We supply teaching and assay-development groups in university biology departments. They want a portable real-time PCR instrument that one person carries between rooms and runs beside a laptop.

1. It runs one sample of 10 to 25 µl through 40 cycles in no more than 20 minutes, warm-up included.
2. The assays have two steps, at about 60 and 95 °C. Their green dye is excited near 470 nm and glows near 520 nm. It must be read in every cycle, in a lit room.
3. Everything the liquid sample touches is thrown away after one run. Each instrument does about 200 runs a year. The throwaway item goes in without tools, and only the right way round. Any fluid connection is a standard 6 % Luer taper.
4. Supply is 12 V DC, 60 W at most, on a two-pole 5.08 mm terminal plug. The laptop connects by USB type B.
5. Mass is at most 2 kg. With its plugs in, loose leads aside, it fits on 250 x 220 mm of bench and stands no higher than 250 mm when closed.
6. A heater that sticks on must be cut off without help from software. No moving part within reach may push harder than 150 N.
7. Students spill. Outer surfaces are wiped down, and drips must not reach the electronics.
8. Groups change assays, so the distance between detector and sample must adjust by at least 10 mm, all of it usable with the instrument closed.
9. Technicians repair it with ordinary hand tools. Parts that wear in contact with fluid or air are stock items, changed without opening the case.
10. We need 20 instruments a year. It is a middle-priced product: tooling for the instrument itself can't be recovered, and the throwaway item must be cheap.
11. The maker is a small instrument firm with its own machining and assembly. It buys castings, mouldings, sheet work, printed parts, springs, coatings and circuit boards from outside.

**Design reasoning**

### Thirty seconds a cycle

Forty cycles in 20 minutes leave 30 s each, less warm-up. That decides how the sample is heated.

| Question | Chosen | Rejected, and why |
|---|---|---|
| Change temperature | Three blocks at fixed temperatures; the sample moves | One cycled block: 7.0 g x 0.9 J/gK x 32 K = 202 J in and out each cycle. 60 W heats it fast enough, but shedding that in 15 s takes 13 W of active cooling |
| Move the sample | One syringe pushes it against a closed air chamber | A vented far end needs a second opening and lets vapour out |
| Read the dye | One USB camera | Two photodiodes read the dye but can't find the sample between them |
| Syringe size | 3 ml | 1 ml: holding 2.1 bar in about 0.8 ml of tube and fittings takes some 1.6 ml |
| Pump layout | Drive under the syringe | In line, syringe, stroke, nut and motor take about 205 mm before fitting, tube bend and walls; that crowds the 250 mm |

The liquid is a plug in a channel 0.8 mm wide. From the middle of one meander to the middle of the next is 82 mm of channel. At 10 mm/s that is 8.2 s each way. With 6 s of dwell per cycle, 40 cycles take 15 minutes.

### A chip that is also an air spring

The channel's section is about 0.61 mm², so 25 µl is 41 mm long and fits in a 74 mm meander. Channels (about 108 µl) and chamber (about 106 µl) shut in some 214 µl of air.

With the plug in the hot zone, about 126 µl remains. Compression by 1.7 and heating by 1.26 give 2.2 bar absolute; water vapour adds 0.9. The syringe must therefore hold about 2.1 bar gauge, which also keeps the sample from boiling.

At 4,000 chips a year, moulding is planned; whether it pays isn't worked out yet. The body is polycarbonate with 3° of draft, closed underneath by a 0.2 mm film. One round hole and one slot locate it on pins, and a cut corner keys it.

### Heat through a thin film

The blocks run at 66, 98 and 98 °C; the third keeps the air chamber hot. Each has a platinum sensor, and a 6 W foil heater with a 135 °C thermal fuse in series. Warm-up takes 7.0 x 0.9 x 76 / 6 = 80 s, plus losses.

A fixed block could touch the film at one corner only, so each slides and tilts on two shoulder screws. Two springs, 0.4 N/mm each and compressed 1.86 mm, press it up with 1.5 N. The three together lift the chip with 4.4 N. Four magnets in the clamp frame pull down with an estimated 9 N. They stop 0.2 mm short of the steel chip pins, so their pull goes through the chip.

### Pushing 24 N from 28 mm below

A full stroke against a blocked chip squeezes about 3.15 ml into 0.77 ml: 3.1 bar. On a 9 mm bore that is 20 N, and piston friction makes it 24 N.

The motor's shaft is the lead screw, which moves the nut 2 mm a turn. At 600 rpm it gives 2π x 0.02 N m x 0.45 / 0.002 m = 28 N. The offset costs friction: 24 x 28 / 33.5 = 20 N on each pair of bushes, or 6 N of drag at a friction coefficient of 0.15. That makes 30 N, so a blocked chip can stall the drive at full speed; the controller must move slower under pressure. Normal work at 2.1 bar needs 22 N, and at only 1.5 mm/s, where the motor has more torque.

At 24 N the two 4 mm shafts see at most 336 N mm each, or 54 MPa. The aluminium front block holds motor, shafts and barrel, so the thrust closes inside it. One full step moves the plug about 0.07 mm. The camera sees the plug, so there is no encoder; a microswitch gives home.

### Seeing green in a lit room

The camera hangs 41 mm above the chip on two 8 mm posts. Clamps slide 20 mm and lock by a screw across a slit. A fixed bracket would be simpler but gives no adjustment. The group, about 0.24 kg at no more than 45 mm, puts 53 N mm on each post: 1 MPa.

A blue lamp with a 450 to 480 nm filter lights the first meander from behind. A 515 to 565 nm filter covers the camera. Two rows of white LEDs shine in at the chip's edges to show the plug. A loose hood keeps out room light.

### Twenty instruments, no tooling

| Pieces | Material | Process, and what it asks |
|---|---|---|
| Housing, hood, light frame | PA12 | powder printed, painted against light and dirt |
| Drip tray, camera cradle, filter holder | PA12 | printed in black powder |
| Base, stage and camera plates, lamp arm | aluminium 5052 | laser cut; only the arm is bent |
| Front block, heater blocks, clamp frame, post clamps, lamp head | aluminium 6061 | milled, anodised; related bores in one set-up |
| Far block, carriage | acetal | milled |
| Chip nest, heater carrier | phenolic laminate | milled; insulates at 98 °C |
| Posts; chip pins | stainless 303; free-cutting steel | turned; posts also milled and ground |
| Chip body; film | polycarbonate | moulded with draft; cut and heat bonded |
| Stage seal; light seal | silicone sponge; foam | laser cut |
| Lamp bezel; heater springs | stainless 304 | laser cut; coiled |
| Controller, LED rows | FR4 | etched and reflowed |

Bought: motor with screw and nut, shafts, bushes, syringe, tube, Luer fittings, camera, optics, heaters, sensors, fuses, magnets, connectors, sponge strip and hot-surface label.

### Wires, drips and the way in

The controller lies on the floor, with its three outside sockets low on the front. A tray under the syringe bay, from the front block on, and a gutter under the vents lead drips past it to slots in the base. A bay as long as the syringe would leave all 32 mm of the motor under it, so the bay begins beyond the motor. The housing runs on 3 mm over the front block, and a sponge strip between the two stops drips from creeping back. The camera's lead stays outside the case. Inner wires have slack, so the housing lifts with their plugs still in.

Controller, tray and finished pump go on the base. The stage, complete with heaters, lights and posts, enters the housing from below. The harness is plugged in, the housing closed and given its hot-surface mark, and camera and lamp follow. The syringe drops in from above and is held by two side screws, so it changes without opening anything.

### Check against the brief

| Need | Verdict |
|---|---|
| 40 cycles in 20 minutes | To be tested; about 17 minutes worked out |
| Sample temperatures | To be tested; blocks are set above the liquid's targets |
| Dye read in a lit room | To be tested; the hood's tube slot is 5 mm wide |
| Throwaway item | Met for tool-free change and keying; whether liquid or vapour reaches the reused fitting is to be tested |
| Luer, 12 V, USB | Met: 6 % taper, 5.08 mm plug, type B socket; 12 V x 2.5 A = 30 W at most, of 60 W |
| 2 kg | Estimated 1.6 kg; to be weighed |
| Size | Met for case and plugs: 220 x 198 mm of 250 x 220, 214 mm high of 250; how far the air tube's loop stands out at the near end is to be tested; 30 mm is left there, and parked as drawn it takes over 40, and some 31 mm at the back, where 22 is left, so it needs a clip |
| Heater cut-off | Fuse fitted in each heater's circuit; to be tested |
| Force within reach | Met: 2π x 0.06 N m x 0.45 / 0.002 m = 85 N at holding torque, of 150 N |
| Spills | Not met yet: drips can get in at the motor's shaft, which faces the bay through the front block, and beside that block, where drips off its top miss the tray; the shaft needs a splash disc, and the tray must reach round the block. The LED rows and the lamp's plug lie bare on the stage and need a cover or coating, and the paint a wiping test; the bay begins 105 - 102 = 3 mm beyond the motor's body, so no drip falls on that |
| Adjustment | Met for travel: 12 mm under the hood, of 10 mm asked, 20 mm without; the slanting lamp rises too and its light shifts some 13 mm across the chip, so reading the dye at the upper end is to be tested, with the lamp arm set 10 mm lower by its third hole |
| Repair | Met for screwed parts and the stock syringe and tube; bonded heaters are changed with their blocks, pressed shafts with the front block |
| Cost | Not costed; chip, mould and instrument must be priced before release |

Weak spots that stay open:

- At the end of a full stroke the chip sees an estimated 2.6 bar, and the film under its 2 mm chamber 0.5 x 0.26 x (2/0.2)² = 13 MPa at 98 °C. It needs a pressure test. Polycarbonate yields near 40 MPa at that heat, and a chamber 3 mm wide would load the film with 29 MPa, which is too close. The narrow one is 12.5 mm long and 5 mm deep to hold its 106 µl. A thicker film would slow the heating, and the 6 s of dwell has yet to be tested even with this one.
- The first detection point is seen at 28°, which shifts the green band to an estimated 498 to 546 nm, closer to the lamp's. The leak must be measured on a chip without dye.
- With the chip out, blocks at up to 98 °C lie open. The bay has no guard either. A hot-surface mark sits on the deck beside the stage, where it shows with the hood on or off. The controller is to switch the blocks off after each run and show on the laptop when all three are under 50 °C and the chip may come out; its software isn't in the model yet, and the wait this adds between runs has to be timed.
- The motor's plug fits a heater socket. The controller must notice a winding's few ohms in place of the sensor's 1,000 or more, and keep the 12 V off heaters and motor; without that check, the motor needs a plug of its own.

design.py (build123d, millimetres) builds the pieces and their assembly, and ends with product, the parts list, where each made piece names the folder of its shop programs. Its other words: bodies: what moves as one, the first standing still; joins: how the copies of a body hold; joints: a tree, each at 0 in the pose drawn; holds_by: the pair that keeps a setting, or hand, or load; stops: copies that meet at the end of a range; couples: gears, screws, belts and cables; followers: pushed along until they touch; springs: their two ends; cables: drawn only; order: each copy with the way it comes from, and how far; show: about six seconds of the product at work; beside: lies by the product; bends: pressed aside as the other moves; yearly: how many are made in a year; spec: the ratings, loads, sizes and flows of such a product; drives: what moves each axis; tools: tool points with their payload; unit: two parts of one bought reducer or screw. Part 1 of 3:

FILE: design.py
"""Moving-plug real-time PCR instrument: heated chip stage, syringe pump, camera stand and hood."""

import math

from build123d import *


UP = (Align.CENTER, Align.CENTER, Align.MIN)
DOWN = (Align.CENTER, Align.CENTER, Align.MAX)
PX, NX, PY, NY, PZ, NZ = (1, 0, 0), (-1, 0, 0), (0, 1, 0), (0, -1, 0), (0, 0, 1), (0, 0, -1)
CLEAR = {2: 2.4, 2.5: 2.9, 3: 3.4}  # clearance holes
PITCH = {2: 0.4, 2.5: 0.45, 3: 0.5, 4: 0.7}
LEAD_IN = 0.3
INSERT_D, INSERT_LEN, INSERT_HOLE = 4, 5, 5.8


def corners(dx, dy, x=0, y=0):
    return [(x + i * dx / 2, y + j * dy / 2) for i in (-1, 1) for j in (-1, 1)]


# Housing
WIDTH, LENGTH, HEIGHT = 160, 220, 80
DECK_W, STEP_Z, SKIRT_Z = 108, 56, 2
WALL, CORNER_R, EDGE_R = 3, 3, 1.5
RIM_X, RIM_Y, RIM_TOP = (5, 101), (10, 116), 83.5
WELL_X, WELL_Y, STAGE_Z = (14, 96), (15, 111), 73
BAY_X, BAY_Y = (118, 146), (105, 192)  # it begins beyond the motor, which the housing covers
VENT_X, VENT_Y, VENT_PITCH, VENT_SIZE, VENTS = 41, 150, 10, (17, 2.5), 6
VENT_ROW = (VENTS - 1) * VENT_PITCH
GUTTER_X, GUTTER_RUN, GUTTER_FALL, GUTTER_T = 27, 31, 12, 1.5  # drips from the vents run off it behind the board
GUTTER_Y, GUTTER_L = VENT_Y + VENT_ROW / 2, VENT_ROW + 12
BOSS_IN, BOSS_D, BOSS_H = 7.5, 9, 12
CASE_SCREWS = corners(WIDTH - 2 * BOSS_IN, LENGTH - 2 * BOSS_IN, WIDTH / 2, LENGTH / 2)

# Base plate
FOOT_D, FOOT_H = 10, 3
BASE_T, BASE_PLAY = 3.04, 0.4
FLOOR_Z = FOOT_H + BASE_T
BASE_SIZE = (WIDTH - 2 * (WALL + BASE_PLAY), LENGTH - 2 * (WALL + BASE_PLAY))
FEET = corners(120, 200, WIDTH / 2, LENGTH / 2)
INTAKE_SIZE = (50, 3)
INTAKES = [(61, 33 + k * VENT_PITCH) for k in range(7)]  # cool air enters under the heaters

# Hood
HOOD_WALL, HOOD_PLAY, HOOD_H, HOOD_R = 3.5, 0.5, 134, 4
HOOD_SIZE = (RIM_X[1] - RIM_X[0] + 2 * (HOOD_PLAY + HOOD_WALL), RIM_Y[1] - RIM_Y[0] + 2 * (HOOD_PLAY + HOOD_WALL))
HOOD_SLOT_X, HOOD_SLOT_W, HOOD_SLOT_H = 4, 5, 58
HOOD_NOTCH_X, HOOD_NOTCH_H = -43, 8  # way out for the camera's lead
HOOD_AT, HOOD_TURN = (-75, 32), -12
HOT_MARK_AT, HOT_MARK_SIDE, HOT_MARK_T = (61, 134), 20, 0.2  # on the deck, between the hood and the vents

# Chip: origin in the middle of the body's underside, the zones follow one another along y
STAGE_X, STAGE_Y, CHIP_Z = 61, 63, 81
CHIP_W, CHIP_L, CHIP_T, CHIP_R, FILM_T, DRAFT = 43, 64, 2, 1, 0.2, 3
CHIP_KEY = 3  # one corner is cut off and filled in the nest, so that the chip goes in one way only
CHIP_PIN_DX, CHIP_PIN_DY, CHIP_PIN_D, CHIP_PIN_NOSE = 36, 56, 2.5, 0.4
CHIP_PINS = corners(CHIP_PIN_DX, CHIP_PIN_DY)
CHIP_HOLE, CHIP_SLOT, CHIP_FREE_HOLE, CHIP_FUNNEL, FILM_BACK = 2.7, 3.3, 3.1, 3.9, 0.3
ZONE_L, ZONE_W, ZONE_PITCH, ZONE_SINK = 16, 11, 14, 0.2
ZONES = [k * ZONE_PITCH for k in (-1, 0, 1)]  # annealing, denaturing, air chamber
CHANNEL, LEG_PITCH, LEG_HALF = 0.8, 2.2, 6
LEGS = [zone + k * LEG_PITCH for zone in ZONES[:2] for k in range(-2, 3)]
SPOT_D, SPOT_X = 1.4, 4  # the two points where the plug is detected
CHAMBER_L, CHAMBER_W, CHAMBER_H, CHAMBER_WALL = 12.5, 2, 5, 1.2  # narrow to spare the film; its depth keeps the working pressure under 2.4 bar
EJECTORS, EJECTOR_D, MARK_SINK = [(-5.5, -23), (11, -25), (-11, -11.5), (11, -11.5), (-11, 1), (-6, 8.5), (6, 8.5), (0, 20)], 5, 0.3
MOULD_MARKS = [(-6, 3), (6, 2)]  # x and diameter of the cavity's two stamps, between the meanders
INLET_X, INLET_H, INLET_D, INLET_RIM = 11.6, 10, 6.6, 8
LUER_TIP, LUER_MOUTH, LUER_TAPER, LUER_LEN = 4.0, 4.3, 0.06, 7.5  # ISO 80369-7 Luer cone

# Nest, clamp frame and heaters
NEST_W, NEST_L, NEST_R, NEST_LAND = 44, 76, 2, 2
NEST_H = CHIP_Z - STAGE_Z
NEST_BED = CHIP_L + 0.6
NEST_WINDOW = (34, 45, 3.5)
NEST_SCREWS = corners(37, 69)
SEAL_SIZE, SEAL_T, SEAL_RECESS, SEAL_HUG = (41, 51, 3.5), 1.5, 1.15, 0.2  # keeps room light off the chip, and spills out of the case
FRAME_W, FRAME_T = 46, 4.8
FRAME_WINDOW, FRAME_WINDOW_X = (28, 49, 3.5), 4
FRAME_BEVEL, FRAME_BEVEL_L = 4, 38  # the window's rear wall slopes with the lamp's light, so that it throws no shadow on the meander
FRAME_GRIP, FRAME_GRIP_L, FRAME_FUNNEL = 3, 20, 1  # finger holds under both ends, lead-ins for the pins
FRAME_Z = CHIP_Z + FILM_T + CHIP_T
MAGNET_D, MAGNET_H, MAGNET_SEAT = 6, 3, 6.1
MAGNET_GAP = 0.2  # the magnets stop short of the pins, so that all their pull, about 9 N, goes through the chip
CHIP_PIN_LEN = FRAME_Z + FRAME_T - MAGNET_H - MAGNET_GAP - STAGE_Z
BLOCK_L, BLOCK_H, BLOCK_STEP, BLOCK_R, BLOCK_SCREW = 26, 12.5, 8.5, 1, 9.5
SENSOR_D, SENSOR_LEN, SENSOR_BORE, SENSOR_DEPTH = 1.5, 10, 1.6, 10
SENSOR_AT = (-BLOCK_L / 2, 3, -(BLOCK_STEP + BLOCK_H) / 2)
FOIL_L, FOIL_W, FOIL_T, FOIL_TAIL = 14, 10, 0.3, 8
FUSE_SIZE, FUSE_LEAD, LEAD_GAP = (2, 5.2, 4), 25, 3.6
FUSE_AT = ((BLOCK_L + FUSE_SIZE[0]) / 2, 0, -BLOCK_STEP)  # on the block's end, away from the foil: it sees the block's 98 C at most
CARRIER_SIZE, CARRIER_T, CARRIER_WINDOW = (BLOCK_L, 66, 3), 3, (11, 42, 2)
CARRIER_SCREWS, SPACER_D, SPACER_H = corners(16, 58), 6, 8
GUIDE_D, GUIDE_LEN, GUIDE_THREAD, GUIDE_HOLE = 3, 10, 3.8, 3.3  # each block slides and tilts on two shoulder screws
SPRING_OD, SPRING_WIRE, SPRING_COILS, SPRING_FREE = 4.4, 0.35, 5, 8.4  # 1.5 N a block as fitted, 4.4 N against the magnets

# Stage plate, light frame and LED rows: origin under the chip's middle
STAGE_T, STAGE_PX, STAGE_L, STAGE_CUT = 3.04, (-55, 43), 104, 8
CARRIER_TOP = STAGE_Z - STAGE_T - SPACER_H
SPRING_LEN = CHIP_Z - BLOCK_H - CARRIER_TOP
FLOAT = GUIDE_LEN - CARRIER_T - SPRING_LEN  # the blocks stand this proud of the nest until a chip presses them back
STAGE_SCREWS = [(x, y) for x in (-51.5, 39.5) for y in (-36, 36)]
STAGE_PEGS, PEG_D, PEG_HOLE = [(-51.5, 0), (39.5, 0)], 3, 3.6
ROW_L, ROW_H, ROW_Z, PCB_T = 62, 12, 84, 1.6
ROW_HOLES = [(-27.5, 1.5), (27.5, 1.5)]
ROW_PAD_Y = -3.6
ROW_LEDS, ROW_PITCH = 9, 5.5
ROWS = [(-37.5, 1), (30, -1)]  # the wall's face that carries the board, and the way it looks
ROW_WALL_T, ROW_WALL_L = 4, 66
ROW_WAY_OUT, ROW_WAY_D = 2, 10  # the rows' plugs pass these holes before the split grommets go in
ROW_WAYS = [(x + way * ROW_WAY_OUT, 0) for x, way in ROWS]
LIGHT_T, LIGHT_L, LIGHT_NOTCH_X = 2.5, 93, -25.5
LIGHT_SCREWS = [(0, -42.5), (0, 42.5)]
LAMP_WAY, PANEL_PLAY, PANEL_BARB, PANEL_TAIL = (-25.5, -43.5), 0.15, 0.5, 5  # the lamp plugs into a socket in the stage
WIRE_HOLE, GROMMET_BORE, GROMMET_LEN, GROMMET_FLANGE = 4, 2.6, 4.8, (1, 0.8)

# Camera stand
POST_X, POST_SPAN, POST_D, POST_TOP = 24, 80, 8, 163
POST_FIT, POST_EDGE = POST_D - 0.03, 0.5
SPIGOT_D, SPIGOT_LEN, SPIGOT_FLAT, SPIGOT_BORE, POST_THREAD = 6, 4.3, 2.7, 4.2, 13
SPIGOT_CUTTER = 3.175  # the spigot's two side flats run out within the foot washer
WASHER_T = 1.6  # a steel washer spreads each post's shoulder over the stage plate
POST_Z = STAGE_Z + WASHER_T
CAMERA_RANGE = (0, 20)  # the lower stop leaves room for the air tube and the clamp frame; the hood fits up to 12
KEYWAY_W, KEYWAY_FLOOR, KEYWAY_END = 4.2, 2.6, 1.6  # the stop screw runs free however the post stands within its flats' play
CLAMP_Z, CLAMP_REAR, CLAMP_FRONT, CLAMP_W, CLAMP_NOSE = 128.5, -10, 14, 14, 3
CLAMP_SLIT, CLAMP_SCREW_X, CLAMP_THREAD = 1, -7, 7
CLAMP_HOLES = corners(6, 6)
PLATE_X, PLATE_T, PLATE_W, PLATE_Z = POST_X + CLAMP_FRONT, 1.9, 94, (119, 173)
PLATE_FRONT = PLATE_X + PLATE_T
LENS_X, LENS_Z = 69, 124
CAM_CORE, CAM_W, CAM_H, CAM_R = 22, 29, 24, 4
CAM_WING = [(CAM_CORE, CAM_W, 0, CAM_H, CAM_R), (28, 28.5, 3, 24, 4.5), (36, 27.5, 7, 23.8, 5), (44, 24.5, 10.5, 23, 5), (47, 18, 14, 21, 3)]  # y, width, bottom, top, radius
CAM_SEAM, CAM_SEAM_Y, CAM_SEAM_Z = 0.5, 10, 3  # round the middle cover and the front plate
GRILLE_Y, GRILLE_HALF, GRILLE_TOP, GRILLE_PITCH, GRILLE_SLOT = (28, 48), 9, 19, 2, 0.8
CLIP_W, CLIP_X, CLIP_FOOT, CLIP_LEG, CLIP_Z = 37, -18, 7, 4, (28, 68)
CAM_LEAD = (1, 13)
TRIPOD_Z, TRIPOD_D, TRIPOD_PITCH, TRIPOD_LEN = 163, 6.35, 1.27, 19.05  # ISO 1222 tripod thread, 1/4-20 UNC: the screw enters 4.5
CRADLE_Z, CRADLE_CHEEK, CRADLE_PEG = (149, 173), 2, 9
FILTER_D, FILTER_T, SEAL_CORD = 20, 2, 2
FOAM_T, FOAM_W, SEAL_GAP = 2, 2.5, 1.4  # the soft ring presses camera and filter with about 3 N
HOLDER_SIZE, HOLDER_H, HOLDER_STEM, HOLDER_SCREW_Z = (26, 28, 5), 6.5, 15, (4, 12)

# Excitation lamp: the arm's origin is its upper screw, on the back of the camera plate
ARM_AT, ARM_LEAN, ARM_BEND = (31.5, 166.5), 17, 45
ARM_W, ARM_T, ARM_R, ARM_TOP, ARM_KNEE, ARM_LEG = 18, 2.28, 2.5, 16.5, 33, 32
ARM_HOLES = (-10, 0, 10)
LAMP_REACH, LAMP_SIDE, LAMP_SCREW = 22.5, -5, 5
LAMP_W, LAMP_LEN, LAMP_R = 20, 21, 3
LAMP_BORES = [(15.1, 1.7), (12.1, 6.05), (10.4, 12.5)]  # filter, lens, LED: diameter and depth
LAMP_FILTER_D, LAMP_FILTER_T, LENS_RING_Z = 15, 1.5, -2.4  # the ring presses the filter against the bezel, clear of its seat's floor
LAMP_WIRE_Z = -8.5
BEZEL_T, BEZEL_D, BEZEL_SCREWS = 0.91, 13, corners(14.4, 14.4)

# Syringe pump: its pieces have x across, y up and z toward the nozzle, from the lead screw's axis
PUMP_X, PUMP_Z, SYRINGE_UP = 130, 37.5, 28
SYRINGE_Z = PUMP_Z + SYRINGE_UP
STROKE = (-16, 22)  # 38 mm, 2.4 ml
LEAD, SCREW_D, JOURNAL_D, SCREW_LEN, JOURNAL_LEN = 2, 5, 4, 95, 6  # the screw is the motor's shaft; its far end floats in a bush
ROD_D, ROD_LEN, ROD_X = 4, 100, 14.5
ROD_SEAT, ROD_SLIP = ROD_D - 0.02, ROD_D + 0.03  # pressed into the front block; the far block slides on, to where its dowels put it
BUSH_D, BUSH_LEN, BUSH_FLANGE, BUSH_T = 5.5, 6, 9.5, 0.75
PUMP_W, PUMP_FOOT, TOWER_X, TOWER_R = 40, FLOOR_Z - PUMP_Z, (-10, 12.6), 2.1
FRONT_Y, FRONT_T, FRONT_TOP, FRONT_TOWER = 115, 13, 15, 27.5
FRONT_TOWER_L = 9  # set back from the motor, so that the housing laps over the block
CARRIAGE_L, CARRIAGE_Y = 38, (-8, 13.5)
CARRIAGE_TOWER, CARRIAGE_TOWER_L = 31.5, 16
CARRIAGE_FACE = FRONT_Y + BUSH_T + STROKE[1]
FAR_Y, FAR_T, FAR_TOP = CARRIAGE_FACE + CARRIAGE_L + BUSH_T - STROKE[0], 14, 6
BLOCK_SCREW_X, BLOCK_THREAD, DOWEL_X, DOWEL_D, DOWEL_LEN = 7, 9, 14, 3, 8
NUT_FLANGE, NUT_T, NUT_D, NUT_LEN, NUT_SCREW, NUT_SINK = (18, 10), 3, 8, 14, 6.75, 5.2
MOTOR_S, MOTOR_L, MOTOR_PILOT = 28, 32, 22  # NEMA 11
MOTOR_HOLES, MOTOR_CAPS, MOTOR_LEAD_Z = corners(23, 23), (6, 8), -27
MOTOR_SEAT, MOTOR_SINK_D, MOTOR_SINK = MOTOR_PILOT + 0.03, 5.3, 5  # the pilot centres the motor between the rods
MOTOR_Y = FRONT_Y - FRONT_T
SWITCH_BACK, SWITCH_PITCH, SWITCH_T = 10, 9.5, 6.4
SWITCH_BUTTON, SWITCH_FREE, SWITCH_TRIPS, SWITCH_TAGS = -2.5, 8.9, 8.4, (-8, 0.8, 8)
STRIKER_AT, STRIKER_HEAD, STRIKER_LEN, OVERTRAVEL = (-SWITCH_BUTTON, 10), 2, 8, 0.4
STRIKER_GAP = SWITCH_BACK + BUSH_T - SWITCH_TRIPS + OVERTRAVEL - STRIKER_HEAD  # set to each switch, which may trip 0.5 either way
TRAY_W, TRAY_Y, TRAY_H, TRAY_WALL, TRAY_FALL = 45, (FRONT_Y + 0.5, FAR_Y - 0.5), 5, 1.5, 1.5  # covers the board under the bay
TRAY_POST, TRAY_BOSS, TRAY_SPOUT = 12, (8, 3.5), (14, 5.6)

# 3 ml syringe: origin on its axis at the front of the flange, z toward the nozzle
BARREL_D, BORE_D, BARREL_LEN, FLANGE_Y = 10.8, 9, 61.5, 108.5
FLANGE_W, FLANGE_H, FLANGE_T, GRIP_SLOT = 13, 20, 1.5, 1.7
DISC_Y, PISTON_Y, PISTON_LEN, RIB_W = 142, 69.5, 7, 8
NOZZLE_Z = BARREL_LEN + 1.5
FLANGE_DROP = (FLANGE_H - FLANGE_W) / 2
FITTING_Y, FITTING_LEN, BARB_LEN = FLANGE_Y - NOZZLE_Z - 2.5, 10, 5.5
TUBE_D, TUBE_BORE, BARB_BORE = 4, 2, 1.3
COLLAR_D, COLLAR_LEN, COLLAR_WEB = 12, 8.5, 3  # seated in the chip, the fitting leaves the tube a bend radius of 18 under the camera, and 13 on its way in
TUBE_START = (PUMP_X, FITTING_Y - FITTING_LEN, SYRINGE_Z)
TUBE_LEAD, TUBE_BY = 20, [(96, -30, 62), (-14, -41, 51)]  # 200 long: it reaches the chip's inlet through the hood's slot

# Controller board and its sockets: origin at the board's near rear corner
BOARD_AT, BOARD_SIZE, STANDOFF_H = (36.5, 122), (120, 68), 4
BOARD_Z = FLOOR_Z + STANDOFF_H
BOARD_TOP = BOARD_Z + PCB_T
TRAY_Z = BOARD_TOP + TRAY_POST
BOARD_FRONT = BOARD_AT[0] + BOARD_SIZE[0]
BOARD_HOLES = [(x, y) for x in (4.5, 99) for y in (4.5, 63.5)]
USB_Y, CAMERA_PORT_Y, SUPPLY_Y = 143, 162, 181
PORTS = [(USB_Y, 17, 13.5, 13), (CAMERA_PORT_Y, 15.5, 14, 9.5), (SUPPLY_Y, 19.3, 11.6, 16.8)]  # y, z, width and height of the windows
XH_PITCH, XH_DEPTH, XH_H, XH_PLUG_H, PLUG_GRIP = 2.5, 5.75, 7, 9.8, 0.04
ZONE_SOCKETS = [(17 + 15 * k, 6) for k in range(3)]
MOTOR_SOCKET = (64, 6)
LAMP_SOCKET, ROW_SOCKETS, HOME_SOCKET = (6, 42), [(6, 31), (6, 20)], (62, 62)


def between(a, b):
    """Middle and length of a span."""
    return (a + b) / 2, b - a


def span_box(x, y, radius):
    """A rounded rectangle over two spans."""
    with BuildSketch() as outline:
        with Locations((between(*x)[0], between(*y)[0])):
            RectangleRounded(between(*x)[1], between(*y)[1], radius)
    return outline.sketch


def on_stage(x, y, z):
    return (STAGE_X + x, STAGE_Y + y, z)


def on_board(x, y, z=BOARD_TOP):
    return (BOARD_AT[0] + x, BOARD_AT[1] + y, z)


def on_pump(x, up, y):
    return (PUMP_X + x, y, PUMP_Z + up)


def facing(at, z_dir, x_dir=None):
    """A place with its z axis along z_dir."""
    return Plane(at, x_dir=x_dir, z_dir=z_dir).location


def turned(points):
    """The half section (r, z) of a round piece."""
    with BuildSketch(Plane.XZ) as section:
        with BuildLine():
            Polyline(*points, close=True)
        make_face()
    return section.sketch


def bore_tool(d, depth, lead_in=0.0, point=True):
    """What a drill, reamer or cutter takes out, from z = 0 down."""
    tip = d / 2 / math.tan(math.radians(59)) if point else 0
    mouth = [(d / 2 + lead_in, 0), (d / 2, -lead_in)] if lead_in else [(d / 2, 0)]
    with BuildPart() as tool:
        revolve(turned([(0, 0), *mouth, (d / 2, -depth), (0, -depth - tip)]), Axis.Z)
    return tool.part


def tapped_tool(d, depth):
    """A blind thread, drilled four pitches deeper."""
    core = d - PITCH[d]
    drilled = depth + 4 * PITCH[d]
    with BuildPart() as tool:
        revolve(turned([(0, 0), (d / 2, 0), (d / 2, -depth), (core / 2, -depth), (core / 2, -drilled), (0, -drilled - 0.3 * core)]), Axis.Z)
    return tool.part


# ---------------------------------------------------------------- case


def make_housing():
    with BuildPart() as housing:
        extrude(Plane.XY.offset(SKIRT_Z) * span_box((0, DECK_W), (0, LENGTH), CORNER_R), HEIGHT - SKIRT_Z)
        fillet(housing.edges().group_by(Axis.Z)[-1], EDGE_R)
        with BuildPart():
            step = extrude(Plane.XY.offset(SKIRT_Z) * span_box((0, WIDTH), (0, LENGTH), CORNER_R), STEP_Z - SKIRT_Z)
            fillet(step.edges().group_by(Axis.Z)[-1], EDGE_R)
        for wide, top in ((DECK_W, HEIGHT), (WIDTH, STEP_Z)):
            extrude(span_box((WALL, wide - WALL), (WALL, LENGTH - WALL), 1), top - WALL, mode=Mode.SUBTRACT)
        # the rim that locates the hood, and the collar under it that carries the stage
        extrude(Plane.XY.offset(HEIGHT) * span_box(RIM_X, RIM_Y, CORNER_R), RIM_TOP - HEIGHT)
        chamfer(housing.edges().group_by(Axis.Z)[-1], 0.6)
        extrude(Plane.XY.offset(STAGE_Z) * span_box((1, DECK_W - 1), (RIM_Y[0] - 1, RIM_Y[1] + 1), 1), HEIGHT - WALL - STAGE_Z)
        extrude(Plane.XY.offset(STAGE_Z) * span_box(WELL_X, WELL_Y, CORNER_R), RIM_TOP - STAGE_Z, mode=Mode.SUBTRACT)
        with Locations(*[on_stage(x, y, STAGE_Z) for x, y in STAGE_PEGS]):
            Cylinder(PEG_D / 2, STAGE_T - 0.5, align=DOWN)
        with Locations(*[on_stage(x, y, STAGE_Z) for x, y in STAGE_SCREWS]):
            Cylinder(INSERT_D / 2, INSERT_HOLE, align=UP, mode=Mode.SUBTRACT)
        # syringe bay, vents and socket windows
        extrude(Plane.XY.offset(STEP_Z) * span_box(BAY_X, BAY_Y, CORNER_R), -WALL, mode=Mode.SUBTRACT)
        with BuildSketch(Plane.XY.offset(HEIGHT)):
            with Locations(*[(VENT_X, VENT_Y + k * VENT_PITCH) for k in range(VENTS)]):
                SlotOverall(*VENT_SIZE)
        extrude(amount=-WALL, mode=Mode.SUBTRACT)
        with BuildSketch(Plane.YZ.offset(WIDTH)):
            for y, z, wide, high in PORTS:
                with Locations((y, z)):
                    RectangleRounded(wide, high, 0.5)
        extrude(amount=-WALL, mode=Mode.SUBTRACT)
        # the gutter under the vents; air enters it by its open low side
        for inset, mode in ((0, Mode.ADD), (GUTTER_T, Mode.SUBTRACT)):
            with BuildSketch(Plane((GUTTER_X, GUTTER_Y, HEIGHT - WALL), x_dir=PX, z_dir=NY)):
                Polygon((0, 0), (0, inset - GUTTER_FALL), (GUTTER_RUN * (1 - inset / GUTTER_FALL), 0), align=None)
            extrude(amount=GUTTER_L / 2 - inset, both=True, mode=mode)
        # corner bosses for the base plate
        with BuildSketch(Plane.XY.offset(FLOOR_Z)):
            with Locations(*CASE_SCREWS):
                RectangleRounded(BOSS_D + 2, BOSS_D + 2, 2)
        extrude(amount=BOSS_H)
        with Locations(*[(x, y, FLOOR_Z) for x, y in CASE_SCREWS]):
            Cylinder(INSERT_D / 2, INSERT_HOLE + 2, align=UP, mode=Mode.SUBTRACT)
    return housing.part


def make_hood():
    with BuildPart() as hood:
        with BuildSketch():
            RectangleRounded(*HOOD_SIZE, HOOD_R + 1)
        extrude(amount=HOOD_H)
        fillet(hood.edges().group_by(Axis.Z)[-1], HOOD_R)
        with BuildSketch():
            RectangleRounded(HOOD_SIZE[0] - 2 * HOOD_WALL, HOOD_SIZE[1] - 2 * HOOD_WALL, 2)
        extrude(amount=HOOD_H - WALL, mode=Mode.SUBTRACT)
        # the air tube's slot in the near wall, the camera lead's notch in the far one
        for x, high, way in ((HOOD_SLOT_X, HOOD_SLOT_H, 1), (HOOD_NOTCH_X, HOOD_NOTCH_H, -1)):
            with BuildSketch(Plane.XZ):
                with Locations((x, 0)):
                    SlotOverall(2 * high, HOOD_SLOT_W, rotation=90)
            extrude(amount=way * HOOD_SIZE[1], mode=Mode.SUBTRACT)
    return hood.part


BLOCK_MIDDLES = (FRONT_Y - FRONT_T / 2, FAR_Y + FAR_T / 2)
PUMP_SCREWS = [(PUMP_X + s * BLOCK_SCREW_X, y) for y in BLOCK_MIDDLES for s in (-1, 1)]
PUMP_DOWELS = [(PUMP_X + s * DOWEL_X, y) for y in BLOCK_MIDDLES for s in (-1, 1)]
STANDOFFS = [on_board(x, y)[:2] for x, y in BOARD_HOLES]
BASE_HOLES = CASE_SCREWS + PUMP_SCREWS + STANDOFFS
DOWEL_HOLE = DOWEL_D + 0.2


def make_base_plate():
    with BuildPart() as plate:
        with BuildSketch():
            with Locations((WIDTH / 2, LENGTH / 2)):
                RectangleRounded(*BASE_SIZE, 2)
            with Locations(*BASE_HOLES):
                Circle(CLEAR[3] / 2, mode=Mode.SUBTRACT)
            with Locations(*PUMP_DOWELS):
                Circle(DOWEL_HOLE / 2, mode=Mode.SUBTRACT)
            with Locations(*INTAKES):
                SlotOverall(*INTAKE_SIZE, mode=Mode.SUBTRACT)
            # drains under the gutter and the drip tray
            with Locations((GUTTER_X, GUTTER_Y)):
                SlotOverall(*INTAKE_SIZE, rotation=90, mode=Mode.SUBTRACT)
            with Locations((PUMP_X, TRAY_Y[0] + TRAY_SPOUT[1] / 2)):
                SlotOverall(TRAY_SPOUT[0], TRAY_SPOUT[1] - TRAY_WALL, mode=Mode.SUBTRACT)
        extrude(amount=BASE_T)
    return plate.part


def make_drip_tray():
    """Origin under the middle of its near end; its floor falls to the spout there, beside the board."""
    long, (spout_w, spout_l), (boss_d, boss_h) = between(*TRAY_Y)[1], TRAY_SPOUT, TRAY_BOSS
    near, far, drop = TRAY_WALL, long - TRAY_WALL, TRAY_Z - FLOOR_Z - 0.5
    screws = [(x - PUMP_X, y - TRAY_Y[0]) for x, y in STANDOFFS[2:]]
    with BuildPart() as tray:
        extrude(span_box((-TRAY_W / 2, TRAY_W / 2), (0, long), 1), TRAY_H)
        with BuildSketch(Plane.YZ):
            Polygon((near, TRAY_WALL), (far, TRAY_WALL + TRAY_FALL), (far, TRAY_H), (near, TRAY_H), align=None)
        extrude(amount=TRAY_W / 2 - TRAY_WALL, both=True, mode=Mode.SUBTRACT)
        with Locations(*screws):
            Cylinder(boss_d / 2, boss_h, align=UP)
            Hole(CLEAR[3] / 2)
        with Locations((0, spout_l / 2)):
            Box(spout_w, spout_l, drop, align=DOWN)
            Box(spout_w - 2 * TRAY_WALL, spout_l - 2 * TRAY_WALL, 2 * drop, mode=Mode.SUBTRACT)
    return tray.part


# ---------------------------------------------------------------- stage

POSTS = [(POST_X - STAGE_X, s * POST_SPAN / 2) for s in (-1, 1)]
STAGE_OUTLINE = [
    (STAGE_PX[0] + STAGE_CUT, -STAGE_L / 2), (STAGE_PX[1], -STAGE_L / 2), (STAGE_PX[1], STAGE_L / 2),
    (STAGE_PX[0], STAGE_L / 2), (STAGE_PX[0], STAGE_CUT - STAGE_L / 2),
]


def make_stage_plate():
    with BuildPart() as plate:
        with BuildSketch() as flat:
            Polygon(*STAGE_OUTLINE, align=None)
            fillet(flat.vertices(), 2)
            RectangleRounded(*NEST_WINDOW, mode=Mode.SUBTRACT)
            with Locations(*ROW_WAYS):
                Circle(ROW_WAY_D / 2, mode=Mode.SUBTRACT)
            with Locations(LAMP_WAY):
                RectangleRounded(xh_width(2) + 2 * PANEL_PLAY, XH_DEPTH + 2 * PANEL_PLAY, 0.3, mode=Mode.SUBTRACT)
            with Locations(*STAGE_SCREWS, *NEST_SCREWS, *CARRIER_SCREWS):
                Circle(CLEAR[3] / 2, mode=Mode.SUBTRACT)
            with Locations(*STAGE_PEGS):
                Circle(PEG_HOLE / 2, mode=Mode.SUBTRACT)
            with Locations(*LIGHT_SCREWS):
                Circle(3 / 2, mode=Mode.SUBTRACT)
            for x, y in POSTS:  # two opposite flats clock each post, and the third lets it in only with its keyway inward
                with BuildSketch(mode=Mode.SUBTRACT):
                    with Locations(Location((x, y), -math.copysign(90, y))):
                        Circle(SPIGOT_D / 2 + 0.1)
                        Rectangle(POST_D, 2 * (SPIGOT_FLAT + 0.1), mode=Mode.INTERSECT)
                        with Locations((SPIGOT_FLAT + 0.1, 0)):
                            Rectangle(SPIGOT_D, SPIGOT_D, align=(Align.MIN, Align.CENTER), mode=Mode.SUBTRACT)
        extrude(amount=STAGE_T)
    return plate.part


def keyed(wide, long, play, radius):
    """A rectangle whose corner is cut along the chip's key, with that much play outward."""
    cut = (CHIP_W + CHIP_L) / 2 - CHIP_KEY + play * math.sqrt(2)
    x, y = wide / 2, long / 2
    with BuildSketch() as outline:
        Polygon((-x, -y), (x, -y), (x, cut - x), (cut - y, y), (-x, y), align=None)
        fillet(outline.vertices(), radius)
    return outline.sketch


def nest_bed():
    """Open at both sides, so that the rows shine into the chip's edges."""
    return keyed(NEST_W + 16, NEST_BED, (NEST_BED - CHIP_L) / 2, 1.6)


SEAL_POCKET = (SEAL_SIZE[0] + 0.4, SEAL_SIZE[1] + 0.4, SEAL_SIZE[2])


def make_chip_nest():
    with BuildPart() as nest:
        with BuildSketch():
            RectangleRounded(NEST_W, NEST_L, NEST_R)
            RectangleRounded(*NEST_WINDOW, mode=Mode.SUBTRACT)
        extrude(amount=NEST_H + NEST_LAND)
        extrude(Plane.XY.offset(NEST_H) * nest_bed(), NEST_LAND, mode=Mode.SUBTRACT)
        with BuildSketch():
            RectangleRounded(*SEAL_POCKET)
        extrude(amount=SEAL_RECESS, mode=Mode.SUBTRACT)
        with Locations(*NEST_SCREWS, *CARRIER_SCREWS):
            Hole(3 / 2)
        with Locations(*CHIP_PINS):
            Hole(CHIP_PIN_D / 2)
    return nest.part


def make_stage_seal():
    """Its rim is squeezed between nest and stage plate, and it hugs each block."""
    with BuildPart() as seal:
        with BuildSketch():
            RectangleRounded(*SEAL_SIZE)
            with Locations(*[(0, y) for y in ZONES]):
                RectangleRounded(ZONE_L - 2 * SEAL_HUG, ZONE_W - 2 * SEAL_HUG, BLOCK_R, mode=Mode.SUBTRACT)
        extrude(amount=SEAL_T)
    return seal.part


CHIP_PIN_FIT = CHIP_PIN_D + 0.03


def make_chip_pin():
    """Soft steel for the magnets; it is pressed down until it stands on the stage plate."""
    with BuildPart() as pin:
        Cylinder(CHIP_PIN_FIT / 2, CHIP_PIN_LEN, align=UP)
        chamfer(pin.edges().filter_by(GeomType.CIRCLE), CHIP_PIN_NOSE)
    return pin.part


BEVEL_OFF = 1
BEVEL_X, GRIP_Y = FRAME_WINDOW_X - FRAME_WINDOW[0] / 2 + BEVEL_OFF, NEST_L / 2 + BEVEL_OFF


def bevel_tool(size, long):
    """What a 90 degree cutter takes from an edge along y, when its axis runs BEVEL_OFF beside that edge."""
    with BuildPart() as tool:
        with BuildSketch():
            SlotCenterToCenter(long, 2 * (size + BEVEL_OFF), rotation=90)
        extrude(amount=-size - BEVEL_OFF / 2, taper=45)
    return tool.part


def make_clamp_frame():
    with BuildPart() as frame:
        with BuildSketch():
            RectangleRounded(FRAME_W, NEST_L, NEST_R)
            with Locations((FRAME_WINDOW_X, 0)):
                RectangleRounded(*FRAME_WINDOW, mode=Mode.SUBTRACT)
        extrude(amount=FRAME_T)
        with Locations(*[(x, y, FRAME_T) for x, y in CHIP_PINS]):
            CounterBoreHole(CHIP_HOLE / 2, MAGNET_SEAT / 2, MAGNET_H)
        with Locations(*CHIP_PINS):
            Cone(CHIP_HOLE / 2 + FRAME_FUNNEL, CHIP_HOLE / 2, FRAME_FUNNEL, align=UP, mode=Mode.SUBTRACT)
        bevel, grip = bevel_tool(FRAME_BEVEL, FRAME_BEVEL_L), bevel_tool(FRAME_GRIP, FRAME_GRIP_L)
        with Locations((BEVEL_X, 0, FRAME_T)):
            add(bevel, mode=Mode.SUBTRACT)
        with Locations(*[facing((0, s * GRIP_Y, 0), NZ, PY) for s in (-1, 1)]):
            add(grip, mode=Mode.SUBTRACT)
    return frame.part


BLOCK_SCREWS = [(s * BLOCK_SCREW, y) for y in ZONES for s in (-1, 1)]


def make_heater_carrier():
    with BuildPart() as carrier:
        with BuildSketch():
            RectangleRounded(*CARRIER_SIZE)
            RectangleRounded(*CARRIER_WINDOW, mode=Mode.SUBTRACT)
        extrude(amount=CARRIER_T)
        with Locations(*BLOCK_SCREWS):
            Hole(GUIDE_HOLE / 2)
        with Locations(*CARRIER_SCREWS):
            Hole(CLEAR[3] / 2)
    return carrier.part


def make_heater_block():
    """Origin in the middle of the face that touches the chip."""
    with BuildPart() as block:
        with BuildSketch():
            RectangleRounded(ZONE_L, ZONE_W, BLOCK_R)
        extrude(amount=-BLOCK_STEP)
        with Locations((0, 0, -BLOCK_STEP)):
            Box(BLOCK_L, ZONE_W, BLOCK_H - BLOCK_STEP, align=DOWN)
        with Locations((-BLOCK_SCREW, 0), (BLOCK_SCREW, 0)):
            Hole(2 / 2)
        sensor_bore = bore_tool(SENSOR_BORE, SENSOR_DEPTH)
        with Locations(facing(SENSOR_AT, NX)):
            add(sensor_bore, mode=Mode.SUBTRACT)
    return block.part


def make_heater_spring():
    with BuildPart() as spring:
        Cylinder(SPRING_OD / 2, SPRING_LEN, align=UP)
        Hole(SPRING_OD / 2 - SPRING_WIRE)
    return spring.part


def chip_hole(d, long=0):
    with BuildSketch() as hole:
        SlotCenterToCenter(long, d, rotation=90) if long else Circle(d / 2)
    return hole.sketch


# One slot and one hole locate the chip; its other two holes are free. Diameter, and the slot's extra length.
CHIP_HOLES = [(CHIP_FREE_HOLE, 0), (CHIP_FREE_HOLE, 0), (CHIP_HOLE, CHIP_SLOT - CHIP_HOLE), (CHIP_HOLE, 0)]


def chip_holes():
    """Each has a funnel underneath that finds its pin."""
    with BuildPart() as room:
        for (x, y), (d, long) in zip(CHIP_PINS, CHIP_HOLES):
            extrude(Pos(x, y, CHIP_T) * chip_hole(d, long), -CHIP_T, taper=-DRAFT)
            extrude(Pos(x, y) * chip_hole(CHIP_FUNNEL, long), (CHIP_FUNNEL - d) / 2, taper=45)
    return room.part


def chip_channels():
    """Inlet leg, two meanders, their link, and the bow to the air chamber."""
    stops = LEGS + [ZONES[2]]
    with BuildSketch() as channel:
        for k, (a, b) in enumerate(zip(stops, stops[1:])):
            side = 1 if k % 2 else -1
            with BuildSketch():
                with Locations((side * LEG_HALF, (a + b) / 2)):
                    Circle((b - a + CHANNEL) / 2)
                    Circle((b - a - CHANNEL) / 2, mode=Mode.SUBTRACT)
                Rectangle(2 * LEG_HALF, CHIP_L, mode=Mode.SUBTRACT)
        with Locations(*[(0, y) for y in LEGS]):
            Rectangle(2 * LEG_HALF, CHANNEL)
        with Locations((LEG_HALF / 2, ZONES[2])):
            Rectangle(LEG_HALF, CHANNEL)
        with Locations((INLET_X / 2, LEGS[0])):
            Rectangle(INLET_X, CHANNEL)
        with Locations((-SPOT_X, LEGS[0]), (SPOT_X, LEGS[-1]), (INLET_X, LEGS[0])):
            Circle(SPOT_D / 2)
    with BuildPart() as room:
        extrude(channel.sketch, CHANNEL, taper=DRAFT)
        with BuildSketch():
            with Locations((0, ZONES[2])):
                RectangleRounded(CHAMBER_L, CHAMBER_W, 0.5)
        extrude(amount=CHAMBER_H, taper=DRAFT)
    return room.part


def make_chip_body():
    top = CHIP_T + INLET_H
    cone_end = (LUER_MOUTH - LUER_TAPER * 8) / 2
    inlet = turned([(0, CHIP_T - ZONE_SINK), (INLET_RIM / 2, CHIP_T - ZONE_SINK), (INLET_RIM / 2 - 0.05, CHIP_T + 0.8), (INLET_D / 2 + 0.1, CHIP_T + 0.8), (INLET_D / 2 - 0.1, top), (0, top)])
    well = turned([(0, 0), (SPOT_D / 2, 0), (SPOT_D / 2, CHIP_T), (cone_end, top - 8), (LUER_MOUTH / 2, top), (0, top)])  # female Luer cone
    with BuildPart() as chip:
        extrude(keyed(CHIP_W, CHIP_L, 0, CHIP_R), CHIP_T, taper=DRAFT)
        with Locations(*[(0, y, CHIP_T) for y in ZONES]):  # polished windows
            Box(ZONE_L, ZONE_W, ZONE_SINK, align=DOWN, mode=Mode.SUBTRACT)
        with BuildSketch(Plane.XY.offset(CHIP_T)):
            with Locations(*EJECTORS):
                Circle(EJECTOR_D / 2)
            for x, d in MOULD_MARKS:
                with Locations((x, -ZONE_PITCH / 2)):
                    Circle(d / 2)
        extrude(amount=-MARK_SINK, mode=Mode.SUBTRACT)
        with BuildSketch(Plane.XY.offset(CHIP_T - ZONE_SINK)):
            with Locations((0, ZONES[2])):
                RectangleRounded(CHAMBER_L + 2 * CHAMBER_WALL, CHAMBER_W + 2 * CHAMBER_WALL, 2)
        extrude(amount=CHAMBER_H + CHAMBER_WALL - CHIP_T + ZONE_SINK, taper=DRAFT)
        at_inlet, axis = Pos(INLET_X, LEGS[0]), Axis((INLET_X, LEGS[0], 0), PZ)
        revolve(at_inlet * inlet, axis)
        revolve(at_inlet * well, axis, mode=Mode.SUBTRACT)
        add([chip_channels(), chip_holes()], mode=Mode.SUBTRACT)
    return chip.part


def make_chip_film():
    """It stands back from the body's edges and holes, so that only the body locates the chip."""
    outline = keyed(CHIP_W - 2 * FILM_BACK, CHIP_L - 2 * FILM_BACK, -FILM_BACK, CHIP_R)
    holes = [Pos(x, y) * chip_hole(CHIP_FUNNEL + FILM_BACK, long) for (x, y), (_, long) in zip(CHIP_PINS, CHIP_HOLES)]
    with BuildPart() as film:
        with BuildSketch():
            add(outline)
            add(holes, mode=Mode.SUBTRACT)
        extrude(amount=FILM_T)
    return film.part


def make_light_frame():
    rear, front = ROWS[0][0] - ROW_WALL_T, ROWS[1][0] + ROW_WALL_T
    wall_h = ROW_Z + ROW_H / 2 - STAGE_Z
    with BuildPart() as frame:
        with BuildSketch():
            add(span_box((LIGHT_NOTCH_X, front), (-LIGHT_L / 2, LIGHT_L / 2), 2))
            with Locations((rear, 0)):
                Rectangle(-rear, ROW_WALL_L, align=(Align.MIN, Align.CENTER))
            RectangleRounded(NEST_W + 0.6, NEST_L + 0.6, NEST_R, mode=Mode.SUBTRACT)
            with Locations((LAMP_WAY[0] - 2, LAMP_WAY[1] - 2)):  # room for the lamp's socket
                RectangleRounded(xh_width(2) + 6.6, XH_DEPTH + 5.2, 1, mode=Mode.SUBTRACT)
            with Locations(*LIGHT_SCREWS):
                Circle(CLEAR[3] / 2, mode=Mode.SUBTRACT)
        extrude(amount=LIGHT_T)
        for x, way in ROWS:
            face = Plane((x, 0, ROW_Z - STAGE_Z), x_dir=(0, way, 0), z_dir=(way, 0, 0))
            with BuildSketch(face) as wall:
                with Locations((0, (ROW_H - wall_h) / 2)):
                    Rectangle(ROW_WALL_L, wall_h)
                fillet(wall.vertices().group_by(Axis.Y)[-1], 3)
            extrude(amount=-ROW_WALL_T)
            with Locations(face * Pos(0, ROW_PAD_Y)):  # room for the solder joints
                Box(8, 4, 2, align=DOWN, mode=Mode.SUBTRACT)
            with Locations(*[face * Location((u, v, -ROW_WALL_T), (180, 0, 0)) for u, v in ROW_HOLES]):
                CounterBoreHole(CLEAR[2] / 2, 2.2, 2.2, ROW_WALL_T)
        with Locations(*ROW_WAYS):  # each wall bridges its grommet
            Box(ROW_WAY_D + 4, ROW_WAY_D + 2, LIGHT_T, align=UP, mode=Mode.SUBTRACT)
    return frame.part


def make_led_row():
    with BuildPart() as board:
        with BuildSketch():
            RectangleRounded(ROW_L, ROW_H, 1)
            with Locations(*ROW_HOLES):
                Circle(1.1, mode=Mode.SUBTRACT)
        extrude(amount=PCB_T)
    return board.part


# ---------------------------------------------------------------- camera stand

POST_LEN = POST_TOP - POST_Z
KEYWAY_Z, KEYWAY_LEN = between(CLAMP_Z - POST_Z + CAMERA_RANGE[0] - KEYWAY_END, CLAMP_Z - POST_Z + CAMERA_RANGE[1] + KEYWAY_END)


def make_post():
    """Origin on its shoulder; the keyway and the middle flat look along +x."""
    r, foot = POST_FIT / 2, SPIGOT_D / 2
    with BuildPart() as post:
        revolve(turned([(0, -SPIGOT_LEN), (foot - POST_EDGE, -SPIGOT_LEN), (foot, POST_EDGE - SPIGOT_LEN), (foot, 0), (r, 0), (r, POST_LEN - POST_EDGE), (r - POST_EDGE, POST_LEN), (0, POST_LEN)]), Axis.Z)
        thread, clear = tapped_tool(4, POST_THREAD), bore_tool(SPIGOT_BORE, SPIGOT_LEN, 0.2)
        with Locations(facing((0, 0, -SPIGOT_LEN), NZ)):  # the spigot only locates; the thread begins in the shank
            add([thread, clear], mode=Mode.SUBTRACT)
        with Locations((SPIGOT_FLAT, 0, 0)):
            Box(POST_D, POST_D, SPIGOT_LEN, align=(Align.MIN, Align.CENTER, Align.MAX), mode=Mode.SUBTRACT)
        with BuildSketch(Plane.YZ):
            with Locations(*[(s * (SPIGOT_FLAT + SPIGOT_CUTTER / 2), -SPIGOT_LEN) for s in (-1, 1)]):
                SlotOverall(2 * SPIGOT_LEN, SPIGOT_CUTTER, rotation=90)
        extrude(amount=SPIGOT_D / 2, both=True, mode=Mode.SUBTRACT)
        with BuildSketch(Plane.YZ.offset(KEYWAY_FLOOR)):
            with Locations((0, KEYWAY_Z)):
                SlotOverall(KEYWAY_LEN, KEYWAY_W, rotation=90)
        extrude(amount=POST_D, mode=Mode.SUBTRACT)
    return post.part


CLAMP_OUTLINE = [
    (CLAMP_FRONT, -CLAMP_W / 2), (CLAMP_FRONT, CLAMP_W / 2), (CLAMP_REAR + CLAMP_NOSE, CLAMP_W / 2), (CLAMP_REAR, CLAMP_W / 2 - CLAMP_NOSE),
    (CLAMP_REAR, CLAMP_NOSE - CLAMP_W / 2), (CLAMP_REAR + CLAMP_NOSE, -CLAMP_W / 2),
]


def make_post_clamp():
    """Origin in the middle of its bore, which runs along z."""
    with BuildPart() as clamp:
        with BuildSketch(Plane.XZ):
            Polygon(*CLAMP_OUTLINE, align=None)
        extrude(amount=CLAMP_W / 2, both=True)
        seat, thread = bore_tool(POST_D, CLAMP_W, LEAD_IN), tapped_tool(3, CLAMP_THREAD)
        with Locations(facing((0, 0, CLAMP_W / 2), PZ), facing((0, 0, -CLAMP_W / 2), NZ)):
            add(seat, mode=Mode.SUBTRACT)
        Box(-CLAMP_REAR, CLAMP_SLIT, CLAMP_W, align=(Align.MAX, Align.CENTER, Align.CENTER), mode=Mode.SUBTRACT)
        with Locations(*[facing((CLAMP_FRONT, y, z), PX) for y, z in CLAMP_HOLES]):
            add(thread, mode=Mode.SUBTRACT)
        with Locations(facing((CLAMP_SCREW_X, 0, 0), NY)):
            Cylinder(CLEAR[2.5] / 2, CLAMP_W, align=UP, mode=Mode.SUBTRACT)
            Cylinder(2.5 / 2, CLAMP_W, align=DOWN, mode=Mode.SUBTRACT)
        with Locations(facing((0, 0, 0), PY)):  # for the set screw that runs in the keyway
            Cylinder(3 / 2, CLAMP_W, align=UP, mode=Mode.SUBTRACT)
    return clamp.part


def on_arm(down):
    """y and z of a point on the lamp arm's middle line."""
    lean = math.radians(ARM_LEAN)
    return ARM_AT[0] + down * math.sin(lean), ARM_AT[1] - down * math.cos(lean)


# The camera plate's holes, by y from its middle and by z
PLATE_CLAMP_HOLES = [(post[1] + y, CLAMP_Z + z) for post in POSTS for y, z in CLAMP_HOLES]
PLATE_ARM_HOLES = [(on_arm(down)[0] - STAGE_Y, on_arm(down)[1]) for down in ARM_HOLES[1:]]
PLATE_HOLDER_HOLES = [(0, LENS_Z + z) for z in HOLDER_SCREW_Z]
PLATE_PEG_HOLES = [(s * CRADLE_PEG, TRIPOD_Z - CRADLE_PEG) for s in (-1, 1)]
TRIPOD_HOLE = 6.8


def make_camera_plate():
    """Origin in the middle of its lower edge."""
    with BuildPart() as plate:
        with BuildSketch():
            add(span_box((-PLATE_W / 2, PLATE_W / 2), (0, between(*PLATE_Z)[1]), 2))
            for d, holes in ((CLEAR[3], PLATE_CLAMP_HOLES + PLATE_ARM_HOLES + PLATE_HOLDER_HOLES), (PEG_HOLE, PLATE_PEG_HOLES), (TRIPOD_HOLE, [(0, TRIPOD_Z)])):
                with Locations(*[(y, z - PLATE_Z[0]) for y, z in holes]):
                    Circle(d / 2, mode=Mode.SUBTRACT)
        extrude(amount=PLATE_T)
    return plate.part


def make_camera_cradle():
    """Origin on the plate's face at the tripod screw; its cheeks keep the camera's clip upright."""
    thick = LENS_X + CLIP_X - PLATE_FRONT
    low, high = (z - TRIPOD_Z for z in CRADLE_Z)
    half = CLIP_W / 2 + 0.2
    with BuildPart() as cradle:
        extrude(span_box((-half - CRADLE_CHEEK, half + CRADLE_CHEEK), (low, high), 1.5), thick + 4)
        with Locations((0, 0, thick)):
            Box(2 * half, 4 * high, 4, align=UP, mode=Mode.SUBTRACT)
        Hole(TRIPOD_HOLE / 2)
        with Locations(*[(y, z - TRIPOD_Z) for y, z in PLATE_PEG_HOLES]):
            Cylinder(PEG_D / 2, PLATE_T - 0.1, align=DOWN)
    return cradle.part


def make_filter_holder():
    """Origin on the optical axis, at the camera's front."""
    back, top, seat = PLATE_FRONT - LENS_X, -0.3, -SEAL_GAP - FILTER_T
    with BuildPart() as holder:
        with BuildSketch(Plane.XY.offset(top)):
            RectangleRounded(*HOLDER_SIZE)
            Rectangle(-back, HOLDER_STEM, align=(Align.MAX, Align.CENTER))
        extrude(amount=-HOLDER_H - top)
        with Locations((back, 0, top)):
            Box(8, HOLDER_STEM, HOLDER_SCREW_Z[1] + 5, align=(Align.MIN, Align.CENTER, Align.MIN))
        r = FILTER_D / 2
        revolve(turned([(0, 0), (r + 0.25, 0), (r + 0.25, seat), (r - 1.5, seat), (r - 1.5, seat - 1), (r + 1, -HOLDER_H), (0, -HOLDER_H)]), Axis.Z, mode=Mode.SUBTRACT)
        with Locations(*[facing((back, 0, z), PX) for z in HOLDER_SCREW_Z]):
            Cylinder(INSERT_D / 2, INSERT_HOLE + 1, align=UP, mode=Mode.SUBTRACT)
    return holder.part


def make_light_seal():
    with BuildPart() as seal:
        Cylinder(FILTER_D / 2, FOAM_T, align=UP)
        Hole(FILTER_D / 2 - FOAM_W)
    return seal.part


def make_lamp_arm():
    """x down along the arm, z into the camera plate; the leg folds back behind the plate."""
    bend = math.radians(ARM_BEND)
    outer = ARM_R + ARM_T
    start = ARM_KNEE - outer * math.tan(bend / 2)
    leg = Plane((ARM_KNEE, 0, 0), x_dir=(math.cos(bend), 0, -math.sin(bend)), z_dir=(math.sin(bend), 0, math.cos(bend)))
    with BuildPart() as arm:
        with BuildSketch() as strip:
            with Locations((-ARM_TOP, 0)):
                Rectangle(ARM_TOP + start, ARM_W, align=(Align.MIN, Align.CENTER))
            fillet(strip.vertices().group_by(Axis.X)[0], 2)
            with Locations(*[(down, 0) for down in ARM_HOLES]):
                Circle(CLEAR[3] / 2, mode=Mode.SUBTRACT)
        extrude(amount=-ARM_T)
        revolve(arm.faces().sort_by(Axis.X)[-1], Axis((start, 0, -outer), PY), ARM_BEND)
        with BuildSketch(leg):
            with Locations((ARM_KNEE - start, 0)):
                Rectangle(ARM_LEG - ARM_KNEE + start, ARM_W, align=(Align.MIN, Align.CENTER))
            with Locations(*[(LAMP_REACH + s * LAMP_SCREW, LAMP_SIDE) for s in (-1, 1)]):
                Circle(CLEAR[3] / 2, mode=Mode.SUBTRACT)
        extrude(amount=-ARM_T)
    return arm.part


LAMP_THREAD, BEZEL_THREAD = 4.5, 5


def make_lamp_head():
    """Origin in the middle of its face; it is the LED's heat sink too."""
    with BuildPart() as head:
        with BuildSketch():
            RectangleRounded(LAMP_W, LAMP_W, LAMP_R)
        extrude(amount=-LAMP_LEN)
        for d, depth in LAMP_BORES:
            Cylinder(d / 2, depth, align=DOWN, mode=Mode.SUBTRACT)
        small, large = tapped_tool(2, BEZEL_THREAD), tapped_tool(3, LAMP_THREAD)
        with Locations(*BEZEL_SCREWS):
            add(small, mode=Mode.SUBTRACT)
        with Locations(*[facing((s * LAMP_SCREW, 0, -LAMP_LEN), NZ) for s in (-1, 1)]):
            add(large, mode=Mode.SUBTRACT)
        with Locations(facing((0, 0, LAMP_WIRE_Z), NY)):
            Cylinder(WIRE_HOLE / 2, LAMP_W, align=UP, mode=Mode.SUBTRACT)
    return head.part


def make_lamp_bezel():
    with BuildPart() as bezel:
        with BuildSketch():
            RectangleRounded(LAMP_W, LAMP_W, LAMP_R)
            Circle(BEZEL_D / 2, mode=Mode.SUBTRACT)
            with Locations(*BEZEL_SCREWS):
                Circle(CLEAR[2] / 2, mode=Mode.SUBTRACT)
        extrude(amount=BEZEL_T)
    return bezel.part


# ---------------------------------------------------------------- syringe pump

RODS = [(-ROD_X, 0), (ROD_X, 0)]
CRADLE_D, RIB_CLEAR, GRIP_D = BARREL_D + 0.2, RIB_W + 0.8, FLANGE_W + 0.2
FLANGE_SLOT_Z = FRONT_Y - FLANGE_Y - FLANGE_T / 2
DISC_SLOT_Z = CARRIAGE_FACE - DISC_Y - FLANGE_T / 2
NUT_THREAD, SWITCH_THREAD, GRIP_THREAD = 6, 6.5, 9.5
DOWEL_DEPTH = DOWEL_LEN - BASE_T + 1
ROD_DEPTH = ROD_LEN - (FAR_Y - MOTOR_Y) + 1

REAM_STOCK, REAM_SHORT = 0.2, 0.7
ROD_DRILL, BUSH_DRILL = ROD_D - REAM_STOCK, BUSH_D - REAM_STOCK


def pump_profile(low, high, tower=None):
    """Cross-section of an end block or of the carriage, with the tower that reaches up into the bay."""
    with BuildSketch() as profile:
        with Locations((0, between(low, high)[0])):
            Rectangle(PUMP_W, between(low, high)[1])
        if tower:
            with Locations((between(*TOWER_X)[0], high)):
                Rectangle(between(*TOWER_X)[1], tower - high, align=(Align.CENTER, Align.MIN))
            fillet(profile.vertices().filter_by(lambda v: abs(v.Y - high) < 0.01 and abs(v.X) < PUMP_W / 2 - 1), TOWER_R)
            fillet(profile.vertices().group_by(Axis.Y)[-1], 1)
    return profile.sketch


def notch(d, y):
    """A U that is open at the top, round about the height y."""
    with BuildSketch() as u:
        with Locations((0, y + d)):
            SlotCenterToCenter(2 * d, d, rotation=90)
    return u.sketch


def block_foot(z):
    """Two threads and two dowel holes in an end block's foot."""
    thread, dowel = tapped_tool(3, BLOCK_THREAD), bore_tool(DOWEL_D, DOWEL_DEPTH)
    return [facing((s * x, PUMP_FOOT, z), NY) * tool for s in (-1, 1) for x, tool in ((BLOCK_SCREW_X, thread), (DOWEL_X, dowel))]


def make_front_block():
    """Holds the motor, both rods and the syringe's barrel; z = 0 is the face that stops the carriage."""
    with BuildPart() as block:
        extrude(pump_profile(PUMP_FOOT, FRONT_TOP), FRONT_T)
        extrude(pump_profile(PUMP_FOOT, FRONT_TOP, FRONT_TOWER), FRONT_TOWER_L)
        extrude(notch(CRADLE_D, SYRINGE_UP), FRONT_T, mode=Mode.SUBTRACT)
        extrude(Plane.XY.offset(FLANGE_SLOT_Z) * notch(GRIP_D, SYRINGE_UP - FLANGE_DROP), GRIP_SLOT / 2, both=True, mode=Mode.SUBTRACT)
        seat, rod = bore_tool(MOTOR_SEAT, FRONT_T, LEAD_IN), bore_tool(ROD_SEAT, FRONT_T, LEAD_IN)
        with Locations((0, 0, FRONT_T)):
            add(seat, mode=Mode.SUBTRACT)
        with Locations(*[facing((x, y, 0), NZ) for x, y in RODS]):
            add(rod, mode=Mode.SUBTRACT)
        with Locations(*[facing((x, y, 0), NZ) for x, y in MOTOR_HOLES]):
            CounterBoreHole(CLEAR[2.5] / 2, MOTOR_SINK_D / 2, MOTOR_SINK)
        add(facing((TOWER_X[1], SYRINGE_UP - FLANGE_DROP, FLANGE_SLOT_Z), PX) * tapped_tool(3, GRIP_THREAD), mode=Mode.SUBTRACT)
        add(block_foot(FRONT_T / 2), mode=Mode.SUBTRACT)
    return block.part


SWITCH_HOLES = [(s * SWITCH_PITCH / 2, -SWITCH_BACK) for s in (-1, 1)]


def reamed_tool(d, drill, depth):
    """A blind reamed bore, drilled a little deeper."""
    return [bore_tool(d, depth, LEAD_IN, point=False), bore_tool(drill, depth + REAM_SHORT)]


def make_far_block():
    """Steadies the rods and the screw, and holds the home switch; z = 0 is the face that stops the carriage."""
    bush, rod, thread = reamed_tool(BUSH_D, BUSH_DRILL, BUSH_LEN), reamed_tool(ROD_SLIP, ROD_DRILL, ROD_DEPTH), tapped_tool(2, SWITCH_THREAD)
    with BuildPart() as block:
        extrude(pump_profile(PUMP_FOOT, FAR_TOP), -FAR_T)
        add(bush, mode=Mode.SUBTRACT)
        with Locations(*RODS):
            add(rod, mode=Mode.SUBTRACT)
        with Locations(*[facing((x, FAR_TOP, z), PY) for x, z in SWITCH_HOLES]):
            add(thread, mode=Mode.SUBTRACT)
        add(block_foot(-FAR_T / 2), mode=Mode.SUBTRACT)
    return block.part


NUT_POCKET = (NUT_FLANGE[0] + 0.4, NUT_FLANGE[1] + 0.4, 3)
NUT_BORE, NUT_DEPTH, SCREW_CLEAR = NUT_D + 0.1, NUT_SINK + NUT_LEN - NUT_T + 1, 6
GRIP_DEPTH = GRIP_SLOT / 2 - DISC_SLOT_Z
NUT_SCREWS, CARRIAGE_REAR = [(-NUT_SCREW, 0), (NUT_SCREW, 0)], facing((0, 0, -CARRIAGE_L), NZ, PX)


def make_carriage():
    """z = 0 is its face toward the syringe; the nut pushes it from behind."""
    with BuildPart() as carriage:
        extrude(pump_profile(*CARRIAGE_Y), -CARRIAGE_L)
        extrude(pump_profile(*CARRIAGE_Y, CARRIAGE_TOWER), -CARRIAGE_TOWER_L)
        extrude(notch(RIB_CLEAR, SYRINGE_UP), -GRIP_DEPTH, mode=Mode.SUBTRACT)
        extrude(Plane.XY.offset(DISC_SLOT_Z) * notch(GRIP_D, SYRINGE_UP), GRIP_SLOT / 2, both=True, mode=Mode.SUBTRACT)
        with BuildSketch(CARRIAGE_REAR):
            RectangleRounded(*NUT_POCKET)
        extrude(amount=-NUT_SINK, mode=Mode.SUBTRACT)
        with Locations(CARRIAGE_REAR):
            Cylinder(NUT_BORE / 2, NUT_DEPTH, align=DOWN, mode=Mode.SUBTRACT)
        Hole(SCREW_CLEAR / 2)
        bush, thread = bore_tool(BUSH_D, CARRIAGE_L, LEAD_IN), tapped_tool(2, NUT_THREAD)
        with Locations(*RODS, *[facing((x, y, -CARRIAGE_L), NZ) for x, y in RODS]):
            add(bush, mode=Mode.SUBTRACT)
        with Locations(*[CARRIAGE_REAR * Pos(x, y, -NUT_SINK) for x, y in NUT_SCREWS]):
            add(thread, mode=Mode.SUBTRACT)
        add(facing((*STRIKER_AT, -CARRIAGE_L), NZ) * tapped_tool(3, GRIP_THREAD), mode=Mode.SUBTRACT)
        add(facing((TOWER_X[1], SYRINGE_UP, DISC_SLOT_Z), PX) * tapped_tool(3, GRIP_THREAD), mode=Mode.SUBTRACT)
    return carriage.part


def make_controller_board():
    with BuildPart() as board:
        with BuildSketch():
            add(span_box((0, BOARD_SIZE[0]), (0, BOARD_SIZE[1]), 2))
            with Locations(*BOARD_HOLES):
                Circle(1.6, mode=Mode.SUBTRACT)
            with Locations(*[(BOARD_SIZE[0] - 10.3, USB_Y - BOARD_AT[1] + s * 6) for s in (-1, 1)]):  # legs of the USB socket's shield
                Circle(1.15, mode=Mode.SUBTRACT)
        extrude(amount=PCB_T)
    return board.part


# ---------------------------------------------------------------- bought parts

HEADS = {  # diameter, height, key
    ("cap", 2): (3.8, 2, 1.5), ("cap", 2.5): (4.5, 2.5, 2), ("cap", 3): (5.5, 3, 2.5), ("cap", TRIPOD_D): (9.5, 6.35, 4.76),
    ("button", 3): (5.7, 1.65, 2), ("button", 4): (7.6, 2.2, 2.5), ("pan", 2): (4, 1.6, 2),
}
